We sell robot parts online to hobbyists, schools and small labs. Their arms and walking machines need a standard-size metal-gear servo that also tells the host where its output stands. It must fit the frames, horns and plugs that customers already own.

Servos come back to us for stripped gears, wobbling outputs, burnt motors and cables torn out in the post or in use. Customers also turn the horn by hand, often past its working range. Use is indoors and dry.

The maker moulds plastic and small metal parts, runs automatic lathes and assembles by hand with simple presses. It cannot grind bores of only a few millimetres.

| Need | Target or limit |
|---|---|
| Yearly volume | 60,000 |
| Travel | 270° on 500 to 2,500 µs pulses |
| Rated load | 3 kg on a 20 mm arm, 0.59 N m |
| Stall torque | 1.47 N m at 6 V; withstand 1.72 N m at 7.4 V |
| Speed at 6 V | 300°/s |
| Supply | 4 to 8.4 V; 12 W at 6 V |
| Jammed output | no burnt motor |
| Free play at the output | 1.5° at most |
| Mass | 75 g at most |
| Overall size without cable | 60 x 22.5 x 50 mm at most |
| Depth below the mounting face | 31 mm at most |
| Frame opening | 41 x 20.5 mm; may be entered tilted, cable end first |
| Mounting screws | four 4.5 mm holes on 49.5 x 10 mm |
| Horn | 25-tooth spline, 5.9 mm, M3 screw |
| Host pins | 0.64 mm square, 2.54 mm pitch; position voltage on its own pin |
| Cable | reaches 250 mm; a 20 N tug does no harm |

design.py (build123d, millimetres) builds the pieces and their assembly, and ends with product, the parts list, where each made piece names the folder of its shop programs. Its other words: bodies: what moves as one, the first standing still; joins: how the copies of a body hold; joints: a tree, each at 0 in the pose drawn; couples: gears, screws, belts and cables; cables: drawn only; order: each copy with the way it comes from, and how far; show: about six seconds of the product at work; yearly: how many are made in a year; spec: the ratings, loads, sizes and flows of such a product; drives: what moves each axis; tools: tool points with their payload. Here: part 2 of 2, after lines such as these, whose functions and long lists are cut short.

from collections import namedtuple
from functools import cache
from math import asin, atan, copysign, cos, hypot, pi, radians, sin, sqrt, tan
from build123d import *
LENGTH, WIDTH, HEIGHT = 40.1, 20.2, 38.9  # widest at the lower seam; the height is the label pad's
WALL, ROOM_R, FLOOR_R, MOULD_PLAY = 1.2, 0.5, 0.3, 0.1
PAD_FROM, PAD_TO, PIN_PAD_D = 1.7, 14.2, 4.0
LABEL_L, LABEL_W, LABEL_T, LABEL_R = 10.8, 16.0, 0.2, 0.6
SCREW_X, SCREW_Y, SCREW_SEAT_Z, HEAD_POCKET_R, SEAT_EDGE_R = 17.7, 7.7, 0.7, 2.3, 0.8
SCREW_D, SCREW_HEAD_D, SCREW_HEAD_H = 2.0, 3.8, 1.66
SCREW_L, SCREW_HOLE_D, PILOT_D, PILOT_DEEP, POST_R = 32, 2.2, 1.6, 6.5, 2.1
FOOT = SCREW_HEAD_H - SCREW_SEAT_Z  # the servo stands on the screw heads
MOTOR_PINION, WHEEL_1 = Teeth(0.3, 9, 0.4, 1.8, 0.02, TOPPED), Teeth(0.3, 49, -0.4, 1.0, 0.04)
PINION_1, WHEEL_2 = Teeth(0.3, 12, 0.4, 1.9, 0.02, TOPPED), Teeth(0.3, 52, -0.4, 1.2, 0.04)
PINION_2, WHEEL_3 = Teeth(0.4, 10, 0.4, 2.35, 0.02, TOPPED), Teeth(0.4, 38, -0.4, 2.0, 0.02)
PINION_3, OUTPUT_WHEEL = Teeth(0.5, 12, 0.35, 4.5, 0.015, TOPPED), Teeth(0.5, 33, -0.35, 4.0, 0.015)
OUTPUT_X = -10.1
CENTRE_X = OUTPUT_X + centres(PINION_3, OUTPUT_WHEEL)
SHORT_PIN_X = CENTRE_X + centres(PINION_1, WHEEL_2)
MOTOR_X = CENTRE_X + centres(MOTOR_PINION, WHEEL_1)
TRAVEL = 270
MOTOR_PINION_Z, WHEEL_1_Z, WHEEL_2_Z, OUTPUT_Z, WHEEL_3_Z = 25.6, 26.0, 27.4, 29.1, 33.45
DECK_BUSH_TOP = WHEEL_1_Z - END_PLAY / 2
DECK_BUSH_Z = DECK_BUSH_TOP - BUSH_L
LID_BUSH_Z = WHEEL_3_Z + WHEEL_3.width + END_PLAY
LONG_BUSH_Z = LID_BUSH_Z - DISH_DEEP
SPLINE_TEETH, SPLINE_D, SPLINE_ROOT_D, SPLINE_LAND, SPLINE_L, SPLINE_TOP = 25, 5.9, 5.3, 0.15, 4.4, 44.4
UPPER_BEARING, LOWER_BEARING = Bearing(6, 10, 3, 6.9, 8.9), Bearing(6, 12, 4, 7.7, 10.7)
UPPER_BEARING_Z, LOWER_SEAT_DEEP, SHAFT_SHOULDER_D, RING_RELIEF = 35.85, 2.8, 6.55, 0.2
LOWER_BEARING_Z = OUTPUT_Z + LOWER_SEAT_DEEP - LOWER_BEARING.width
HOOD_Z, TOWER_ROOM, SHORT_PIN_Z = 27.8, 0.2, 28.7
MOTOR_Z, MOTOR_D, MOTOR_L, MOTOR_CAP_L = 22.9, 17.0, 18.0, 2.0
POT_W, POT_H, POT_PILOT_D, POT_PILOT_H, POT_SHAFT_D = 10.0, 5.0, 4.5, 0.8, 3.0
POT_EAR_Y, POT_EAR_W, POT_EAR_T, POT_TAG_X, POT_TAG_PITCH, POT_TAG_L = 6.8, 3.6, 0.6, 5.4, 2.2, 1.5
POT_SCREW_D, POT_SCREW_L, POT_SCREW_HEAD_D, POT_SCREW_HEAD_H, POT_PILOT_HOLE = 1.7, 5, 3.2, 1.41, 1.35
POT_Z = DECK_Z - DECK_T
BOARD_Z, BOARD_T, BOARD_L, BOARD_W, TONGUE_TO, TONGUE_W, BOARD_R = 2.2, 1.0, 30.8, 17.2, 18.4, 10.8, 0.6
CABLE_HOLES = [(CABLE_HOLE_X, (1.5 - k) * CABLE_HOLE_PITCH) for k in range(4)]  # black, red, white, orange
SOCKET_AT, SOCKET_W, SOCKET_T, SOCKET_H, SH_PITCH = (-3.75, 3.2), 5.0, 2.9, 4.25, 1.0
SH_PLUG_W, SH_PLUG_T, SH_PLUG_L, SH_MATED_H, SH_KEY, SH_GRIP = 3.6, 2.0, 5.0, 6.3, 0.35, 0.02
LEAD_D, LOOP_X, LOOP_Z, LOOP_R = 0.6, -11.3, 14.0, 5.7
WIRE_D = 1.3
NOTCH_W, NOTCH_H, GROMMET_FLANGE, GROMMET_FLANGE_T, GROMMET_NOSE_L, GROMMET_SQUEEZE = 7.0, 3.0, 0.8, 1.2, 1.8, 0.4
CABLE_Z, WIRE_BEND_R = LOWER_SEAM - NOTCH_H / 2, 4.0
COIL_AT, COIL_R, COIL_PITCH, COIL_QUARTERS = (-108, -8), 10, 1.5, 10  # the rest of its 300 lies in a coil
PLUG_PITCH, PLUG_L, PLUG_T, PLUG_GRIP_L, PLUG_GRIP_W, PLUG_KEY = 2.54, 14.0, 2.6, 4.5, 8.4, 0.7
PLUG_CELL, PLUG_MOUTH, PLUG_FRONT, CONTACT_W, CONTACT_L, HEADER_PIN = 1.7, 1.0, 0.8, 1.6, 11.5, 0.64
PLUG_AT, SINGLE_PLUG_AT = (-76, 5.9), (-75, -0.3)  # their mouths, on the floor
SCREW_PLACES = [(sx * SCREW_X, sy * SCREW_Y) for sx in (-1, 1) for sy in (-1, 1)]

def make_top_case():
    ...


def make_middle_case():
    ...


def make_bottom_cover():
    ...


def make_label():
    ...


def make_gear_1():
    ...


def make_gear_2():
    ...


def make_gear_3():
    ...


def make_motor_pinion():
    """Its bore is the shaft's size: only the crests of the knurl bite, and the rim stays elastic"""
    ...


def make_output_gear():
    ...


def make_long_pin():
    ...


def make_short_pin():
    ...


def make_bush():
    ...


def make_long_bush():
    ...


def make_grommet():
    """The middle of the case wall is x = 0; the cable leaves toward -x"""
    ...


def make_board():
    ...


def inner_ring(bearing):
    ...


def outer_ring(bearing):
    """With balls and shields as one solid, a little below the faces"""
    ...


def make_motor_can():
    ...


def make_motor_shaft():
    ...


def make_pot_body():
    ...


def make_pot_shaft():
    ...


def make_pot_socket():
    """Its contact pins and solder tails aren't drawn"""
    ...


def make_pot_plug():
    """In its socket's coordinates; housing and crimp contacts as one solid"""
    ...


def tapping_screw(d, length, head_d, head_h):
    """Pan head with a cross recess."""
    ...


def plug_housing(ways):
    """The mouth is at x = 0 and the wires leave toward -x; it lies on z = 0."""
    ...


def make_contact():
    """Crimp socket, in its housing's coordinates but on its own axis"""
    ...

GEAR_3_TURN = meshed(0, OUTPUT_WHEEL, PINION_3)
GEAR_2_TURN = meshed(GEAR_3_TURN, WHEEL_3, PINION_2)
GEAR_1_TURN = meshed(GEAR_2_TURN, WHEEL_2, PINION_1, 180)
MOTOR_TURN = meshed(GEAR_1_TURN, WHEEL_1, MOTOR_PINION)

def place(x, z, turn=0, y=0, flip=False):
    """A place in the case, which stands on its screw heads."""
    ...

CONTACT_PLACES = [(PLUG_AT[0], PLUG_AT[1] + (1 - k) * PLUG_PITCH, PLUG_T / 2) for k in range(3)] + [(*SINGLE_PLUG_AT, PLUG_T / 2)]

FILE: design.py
if __name__ == "__main__":
    pin_bush, contact = make_bush(), make_contact()
    case_screw = tapping_screw(SCREW_D, SCREW_L, SCREW_HEAD_D, SCREW_HEAD_H)
    pot_screw = tapping_screw(POT_SCREW_D, POT_SCREW_L, POT_SCREW_HEAD_D, POT_SCREW_HEAD_H)
    assembly = Compound(children=[
        place(0, 0) * make_middle_case(),  # Middle case-1
        place(0, 0) * make_top_case(),  # Top case-1
        place(0, 0) * make_bottom_cover(),  # Bottom cover-1
        *[place(x, SCREW_SEAT_Z, y=y, flip=True) * case_screw for x, y in SCREW_PLACES],  # Case screw
        place((PAD_FROM + PAD_TO) / 2, HEIGHT - LABEL_T) * make_label(),  # Label-1
        place(OUTPUT_X, OUTPUT_Z) * make_output_gear(),  # Output gear-1
        place(OUTPUT_X, UPPER_BEARING_Z) * inner_ring(UPPER_BEARING),  # Upper bearing inner ring-1
        place(OUTPUT_X, UPPER_BEARING_Z) * outer_ring(UPPER_BEARING),  # Upper bearing outer ring-1
        place(OUTPUT_X, LOWER_BEARING_Z) * inner_ring(LOWER_BEARING),  # Lower bearing inner ring-1
        place(OUTPUT_X, LOWER_BEARING_Z) * outer_ring(LOWER_BEARING),  # Lower bearing outer ring-1
        place(CENTRE_X, WHEEL_3_Z + WHEEL_3.width, GEAR_3_TURN, flip=True) * make_gear_3(),  # Third gear-1
        place(SHORT_PIN_X, WHEEL_2_Z, GEAR_2_TURN) * make_gear_2(),  # Second gear-1
        place(CENTRE_X, WHEEL_1_Z, GEAR_1_TURN) * make_gear_1(),  # First gear-1
        place(MOTOR_X, MOTOR_PINION_Z, MOTOR_TURN) * make_motor_pinion(),  # Motor pinion-1
        place(CENTRE_X, DECK_BUSH_Z) * make_long_pin(),  # Long pin-1
        place(SHORT_PIN_X, SHORT_PIN_Z) * make_short_pin(),  # Short pin-1
        place(CENTRE_X, DECK_BUSH_TOP) * pin_bush,  # Pin bush-1
        place(SHORT_PIN_X, LID_BUSH_Z, flip=True) * pin_bush,  # Pin bush-2
        place(CENTRE_X, LONG_BUSH_Z, flip=True) * make_long_bush(),  # Long bush-1
        place(MOTOR_X, MOTOR_Z) * make_motor_can(),  # Motor can-1
        place(MOTOR_X, MOTOR_Z) * make_motor_shaft(),  # Motor shaft-1
        place(OUTPUT_X, POT_Z) * make_pot_body(),  # Potentiometer body-1
        place(OUTPUT_X, POT_Z) * make_pot_shaft(),  # Potentiometer shaft-1
        *[place(OUTPUT_X, POT_Z - POT_H, y=y, flip=True) * pot_screw for y in (-POT_EAR_Y, POT_EAR_Y)],  # Potentiometer screw
        place(0, BOARD_Z) * make_board(),  # Control board-1
        place(SOCKET_AT[0], BOARD_Z + BOARD_T, y=SOCKET_AT[1]) * make_pot_socket(),  # Potentiometer socket-1
        place(SOCKET_AT[0], BOARD_Z + BOARD_T, y=SOCKET_AT[1]) * make_pot_plug(),  # Potentiometer plug-1
        place((WALL - LENGTH) / 2, CABLE_Z) * make_grommet(),  # Grommet-1
        Location(PLUG_AT) * plug_housing(3),  # Servo plug-1
        Location(SINGLE_PLUG_AT) * plug_housing(1),  # Feedback plug-1
        *[Location(at) * contact for at in CONTACT_PLACES],  # Socket contact
    ])


def spot(x, y, z):
    """A point in the case, in the product's frame."""
    return [x, y, z + FOOT]


def wire(k, colour):
    """One wire of the flat cable: up out of the board, through the grommet, on edge round the coil, and into its contact."""
    (hole_x, hole_y), across, (plug_x, plug_y, plug_z) = CABLE_HOLES[k], (1.5 - k) * WIRE_D, CONTACT_PLACES[k]
    board_top, on_floor = BOARD_Z + BOARD_T, 2 * WIRE_D + across
    coil = []
    for quarter in range(COIL_QUARTERS + 1):
        angle, r = radians(-90 - 90 * quarter), COIL_R + quarter * COIL_PITCH / 4
        lift = 4.6 * WIRE_D * max(1 - quarter / 2, 0)  # it comes in over the outer turns
        coil.append(([COIL_AT[0] + r * cos(angle), COIL_AT[1] + r * sin(angle), on_floor + lift], [sin(angle), -cos(angle), 0]))
    way = [(spot(hole_x, hole_y, board_top), [0, 0, 1]),
           (spot(hole_x - WIRE_BEND_R, (hole_y + across) / 2, board_top + WIRE_BEND_R), [-1, 0, 0]),
           (spot(-LENGTH / 2 + WALL + GROMMET_FLANGE_T - 0.4, across, CABLE_Z), [-1, 0, 0]),
           (spot(-LENGTH / 2 - GROMMET_FLANGE_T - GROMMET_NOSE_L, across, CABLE_Z), [-1, 0, 0]),
           ([-42, 0.6 * across - 1.3, 5.2 + 0.8 * across], [-1, -0.1, 0]),
           ([-62, -4, 5.5 + across], [-1, -0.18, 0.04]),
           *coil,
           ([plug_x - PLUG_L, plug_y, plug_z], [1, 0, 0]),
           ([plug_x - PLUG_FRONT - 0.75 * CONTACT_L, plug_y, plug_z], [1, 0, 0])]
    return {"d": WIRE_D, "finish": colour + " plastic", "through": [["case", at, heading] for at, heading in way]}


def lead(k, colour):
    """One lead from the potentiometer's tag, round a loop of slack in the bay, and down into the plug."""
    tag_z, plug_top, r = POT_Z - POT_H - POT_TAG_L, BOARD_Z + BOARD_T + SH_MATED_H, LOOP_R + (k - 1) * SH_PITCH
    plug_x, plug_y = SOCKET_AT[0], SOCKET_AT[1] + (k - 1) * SH_PITCH
    way = [(spot(OUTPUT_X + POT_TAG_X, (1 - k) * POT_TAG_PITCH, tag_z), [0, 0, -1]),
           (spot(LOOP_X, -r, LOOP_Z), [-1, 0, 0]),
           (spot(LOOP_X - r, 0, LOOP_Z), [0, 1, 0]),
           (spot(LOOP_X, r, LOOP_Z), [1, 0, 0]),
           (spot(plug_x, plug_y, plug_top), [0, 0, -1]),
           (spot(plug_x, plug_y, plug_top - SH_PLUG_L / 2), [0, 0, -1])]
    return {"d": LEAD_D, "finish": colour + " plastic", "through": [["case", at, heading] for at, heading in way]}


def hinge(name, x, **more):
    return {"name": name, "type": "hinge", "on": "case", "moves": name, "at": spot(x, 0, OUTPUT_Z), "axis": [0, 0, 1], **more}


def mesh(fast, slow, pinion_teeth, wheel_teeth, between):
    return {"follows": fast, "drive": slow, "ratio": -wheel_teeth.count / pinion_teeth.count, "between": between}


ABOVE, BELOW = [0, 0, 1], [0, 0, -1]
CASE = {"material": "PA6-GF30", "finish": "#26262a plastic"}
GEAR_STEEL = {"material": "case-hardening steel 16MnCr5", "finish": "steel"}
PIN_STEEL = {"material": "bearing steel 100Cr6", "finish": "ground steel"}
BRASS = {"material": "brass C360", "finish": "brass"}
MOTOR = "brushed DC motor 17 x 18, iron core, shaft 1.0 knurled to 1.06, two face holes 1.6, 6 V, 12500 rpm, 2.9 ohm, stall 8.5 mN m at 2.1 A"
POT = "servo potentiometer 10 x 10, 5k linear, 330 degrees, no end stops, split shaft 3"
UPPER, LOWER = "ball bearing MR106ZZ 6 x 10 x 3", "ball bearing MR126ZZ 6 x 12 x 4"

product = {
    "name": "Standard-size metal gear servo with position feedback",
    "yearly": 60000,
    "pieces": {
        "Middle case": {"folder": "middle_case", **CASE},
        "Top case": {"folder": "top_case", **CASE},
        "Bottom cover": {"folder": "bottom_cover", **CASE},
        "Label": {"folder": "label", "material": "PET", "finish": "#0c0c0e plastic"},
        "Output gear": {"folder": "output_gear", **GEAR_STEEL, "finish": "nickel"},
        "Third gear": {"folder": "gear_3", **GEAR_STEEL},
        "Second gear": {"folder": "gear_2", **GEAR_STEEL},
        "First gear": {"folder": "gear_1", **GEAR_STEEL},
        "Motor pinion": {"folder": "motor_pinion", **BRASS},
        "Long pin": {"folder": "long_pin", **PIN_STEEL},
        "Short pin": {"folder": "short_pin", **PIN_STEEL},
        "Pin bush": {"folder": "bush", **BRASS},
        "Long bush": {"folder": "long_bush", **BRASS},
        "Control board": {"folder": "board", "material": "FR4", "finish": "green"},
        "Grommet": {"folder": "grommet", "material": "rubber NBR", "finish": "black rubber"},
        "Case screw": {"bought": "TAPPING 2x32", "finish": "blackened steel"},
        "Potentiometer screw": {"bought": "TAPPING 1.7x5"},
        "Upper bearing inner ring": {"bought": UPPER, "material": "bearing steel", "finish": "steel", "grams": 0.2},
        "Upper bearing outer ring": {"bought": UPPER, "material": "bearing steel", "finish": "steel", "grams": 0.5},
        "Lower bearing inner ring": {"bought": LOWER, "material": "bearing steel", "finish": "steel", "grams": 0.55},
        "Lower bearing outer ring": {"bought": LOWER, "material": "bearing steel", "finish": "steel", "grams": 1.1},
        "Motor can": {"bought": MOTOR, "material": "steel", "finish": "zinc steel", "grams": 20.7},  # with magnets and armature
        "Motor shaft": {"bought": MOTOR, "material": "steel", "finish": "steel", "grams": 0.15},
        "Potentiometer body": {"bought": POT, "material": "PBT", "finish": "black plastic", "grams": 1.0},
        "Potentiometer shaft": {"bought": POT, "material": "brass", "finish": "brass", "grams": 0.5},
        "Potentiometer socket": {"bought": "board socket JST BM03B-SRSS-TB, 3 ways, 1.0 pitch", "material": "PA6", "finish": "white plastic", "grams": 0.07},
        "Potentiometer plug": {"bought": "crimp plug JST SHR-03V-S-B with contacts, 3 ways, 1.0 pitch", "material": "PBT", "finish": "white plastic", "grams": 0.05},
        "Servo plug": {"bought": "JR servo plug housing, 3 ways, 2.54 pitch", "material": "PBT", "finish": "black plastic", "grams": 0.25},
        "Feedback plug": {"bought": "crimp plug housing, 1 way, 2.54 pitch", "material": "PBT", "finish": "black plastic", "grams": 0.08},
        "Socket contact": {"bought": "crimp socket contact 2.54, 3 A", "material": "phosphor bronze", "finish": "gold", "grams": 0.06},
    },
    "bodies": {
        "case": ["Middle case-1"],
        "output": ["Output gear-1", "Upper bearing inner ring-1", "Lower bearing outer ring-1", "Potentiometer shaft-1"],
        "gear 3": ["Third gear-1"],
        "gear 2": ["Second gear-1"],
        "gear 1": ["First gear-1"],
        "rotor": ["Motor shaft-1", "Motor pinion-1"],
    },
    "joins": [
        ["Motor pinion-1", "Motor shaft-1", "press"],
        ["Lower bearing outer ring-1", "Output gear-1", "press"],
        ["Upper bearing outer ring-1", "Top case-1", "press"],
        ["Pin bush-1", "Middle case-1", "press"],
        ["Pin bush-2", "Top case-1", "press"],
        ["Long bush-1", "Top case-1", "press"],
        ["Long pin-1", "Pin bush-1", "press"],
        ["Short pin-1", "Middle case-1", "press"],
        ["Potentiometer socket-1", "Control board-1", "solder"],
        ["Potentiometer plug-1", "Potentiometer socket-1", "press"],  # the SH series holds by friction
        ["Motor can-1", "Middle case-1", "glue"],
        ["Motor can-1", "Control board-1", "solder"],
        ["Label-1", "Top case-1", "glue"],
        *[[f"Socket contact-{k}", "Servo plug-1", "snap"] for k in (1, 2, 3)],
        ["Socket contact-4", "Feedback plug-1", "snap"],
    ],
    "joints": [
        hinge("output", OUTPUT_X, range=[-TRAVEL / 2, TRAVEL / 2]),  # the controller's range; nothing stops a full turn
        hinge("gear 3", CENTRE_X),
        hinge("gear 2", SHORT_PIN_X),
        hinge("gear 1", CENTRE_X),
        hinge("rotor", MOTOR_X),
    ],
    # Teeth and pins run in a synthetic lithium grease with PTFE, NLGI 1, which isn't drawn
    "couples": [
        mesh("gear 3", "output", PINION_3, OUTPUT_WHEEL, ["Third gear-1", "Output gear-1"]),
        mesh("gear 2", "gear 3", PINION_2, WHEEL_3, ["Second gear-1", "Third gear-1"]),
        mesh("gear 1", "gear 2", PINION_1, WHEEL_2, ["First gear-1", "Second gear-1"]),
        mesh("rotor", "gear 1", MOTOR_PINION, WHEEL_1, ["Motor pinion-1", "First gear-1"]),
    ],
    # At 6 V the motor stalls at 2.0 A behind bridge and shunt: 8.2 mN m x 247 gives 1.47 N m from an efficiency of 0.73 up (greased: 0.75 to 0.89),
    # and 12400 rpm / 247 = 300 degrees a second. On 7.4 V and above the controller's limit of 2.1 A holds the stall near 1.72 N m.
    "drives": [{"joint": "output", "by": ["Motor can-1", "Motor shaft-1"], "rated": 0.59, "peak": 1.47, "speed": 300, "brake": False}],
    "tools": [{"on": "Output gear-1", "at": spot(OUTPUT_X, 0, SPLINE_TOP), "payload_kg": 3}],
    # Supply: 4 to 8.4 V from the host on the red and black wires, 2.1 A at stall, 2.8 A in peaks (contacts: 3 A); it feeds the bridge and the regulator U2.
    # 3.3 V rail: regulator U2, 10 mA, for the controller U1 and the potentiometer.
    # Motor: its tags are soldered into the board. The bridge Q1, Q2, Q4, Q5 (5 A) drives, brakes or coasts it; U1 has a line to each MOSFET,
    # no state of them shorts the supply, and it waits 25 microseconds after turning a high side off. It brakes the motor before it reverses it.
    # Overload: U1 reads the shunt R1 and shortens its pulses to keep to 2.1 A; after 2 s above 1 A it holds the motor to 0.85 A,
    # the rated torque and 2 W of heat, until the load eases.
    # Potentiometer: three leads to the plug in J2; its wiper goes to U1's converter and, through a resistor, out on the orange wire.
    # Command: 500 to 2500 microseconds on the white wire to U1. There is no brake or stop button; cutting the supply stops the drive.
    # The flat cable is drawn as four wires, each soldered into the board and crimped into its contact
    "cables": [*[wire(k, colour) for k, colour in enumerate(("black", "#e02820", "white", "#f59a23"))],
               *[lead(k, colour) for k, colour in enumerate(("red", "white", "black"))]],
    "order": [
        {"put": ["Middle case-1"]},
        {"put": ["Pin bush-1", "Short pin-1"], "from": ABOVE, "travel": 10},
        {"put": ["Long pin-1"], "from": ABOVE, "travel": 10},  # pressed while an anvil in the empty bay backs the deck
        {"put": ["Potentiometer body-1", "Potentiometer shaft-1"], "from": BELOW, "travel": 35},  # its leads were soldered on before
        {"put": ["Potentiometer screw-1", "Potentiometer screw-2"], "from": BELOW, "travel": 25},
        {"group": "motor", "steps": [{"put": ["Motor can-1", "Motor shaft-1"]}, {"put": ["Motor pinion-1"], "from": ABOVE, "travel": 5}]},
        {"put": ["@motor"], "from": BELOW, "travel": 30},
        {"group": "board", "steps": [{"put": ["Control board-1"]}, {"put": ["Potentiometer socket-1"], "from": ABOVE, "travel": 5},
                                     {"put": ["Potentiometer plug-1"], "from": ABOVE, "travel": 5}]},
        {"put": ["@board"], "from": BELOW, "travel": 12},
        {"put": ["First gear-1"], "from": ABOVE, "travel": 15},
        {"group": "output", "steps": [{"put": ["Output gear-1"]},
                                      {"put": ["Lower bearing inner ring-1", "Lower bearing outer ring-1"], "from": BELOW, "travel": 5}]},
        {"put": ["@output"], "from": ABOVE, "travel": 12},
        {"put": ["Second gear-1"], "from": ABOVE, "travel": 12},
        {"put": ["Third gear-1"], "from": ABOVE, "travel": 18},
        {"group": "lid", "steps": [{"put": ["Top case-1"]}, {"put": ["Pin bush-2", "Long bush-1"], "from": BELOW, "travel": 12},
                                   {"put": ["Upper bearing inner ring-1", "Upper bearing outer ring-1"], "from": BELOW, "travel": 14}]},
        {"put": ["@lid"], "from": ABOVE, "travel": 20},
        {"put": ["Grommet-1"], "from": BELOW, "travel": 10},  # it was threaded on the cable before that was soldered in
        {"put": ["Bottom cover-1"], "from": BELOW, "travel": 10},
        {"put": [f"Case screw-{k}" for k in (1, 2, 3, 4)], "from": BELOW, "travel": 35},
        {"put": ["Label-1"], "from": ABOVE, "travel": 5},
        {"put": [f"Socket contact-{k}" for k in (1, 2, 3, 4)], "from": ABOVE, "travel": 5},  # the cable comes with its plugs fitted
        {"put": ["Servo plug-1", "Feedback plug-1"], "from": [1, 0, 0], "travel": 15},
    ],
    "show": [
        {"move": {"output": TRAVEL / 2}, "seconds": 1.2},
        {"move": {"output": -TRAVEL / 2}, "seconds": 2.0},
        {"move": {"output": -60}, "seconds": 0.8},
        {"move": {"output": 60}, "seconds": 1.2},
        {"move": {"output": 0}, "seconds": 0.8},
    ],
    "spec": {"grams": 65, "volts": 6, "watts": 12, "loads": [{"joint": "output", "newton_metres": 1.72}], "mates": [["Output gear-1", "M3"]]},  # the load is the stall on 7.4 V
}
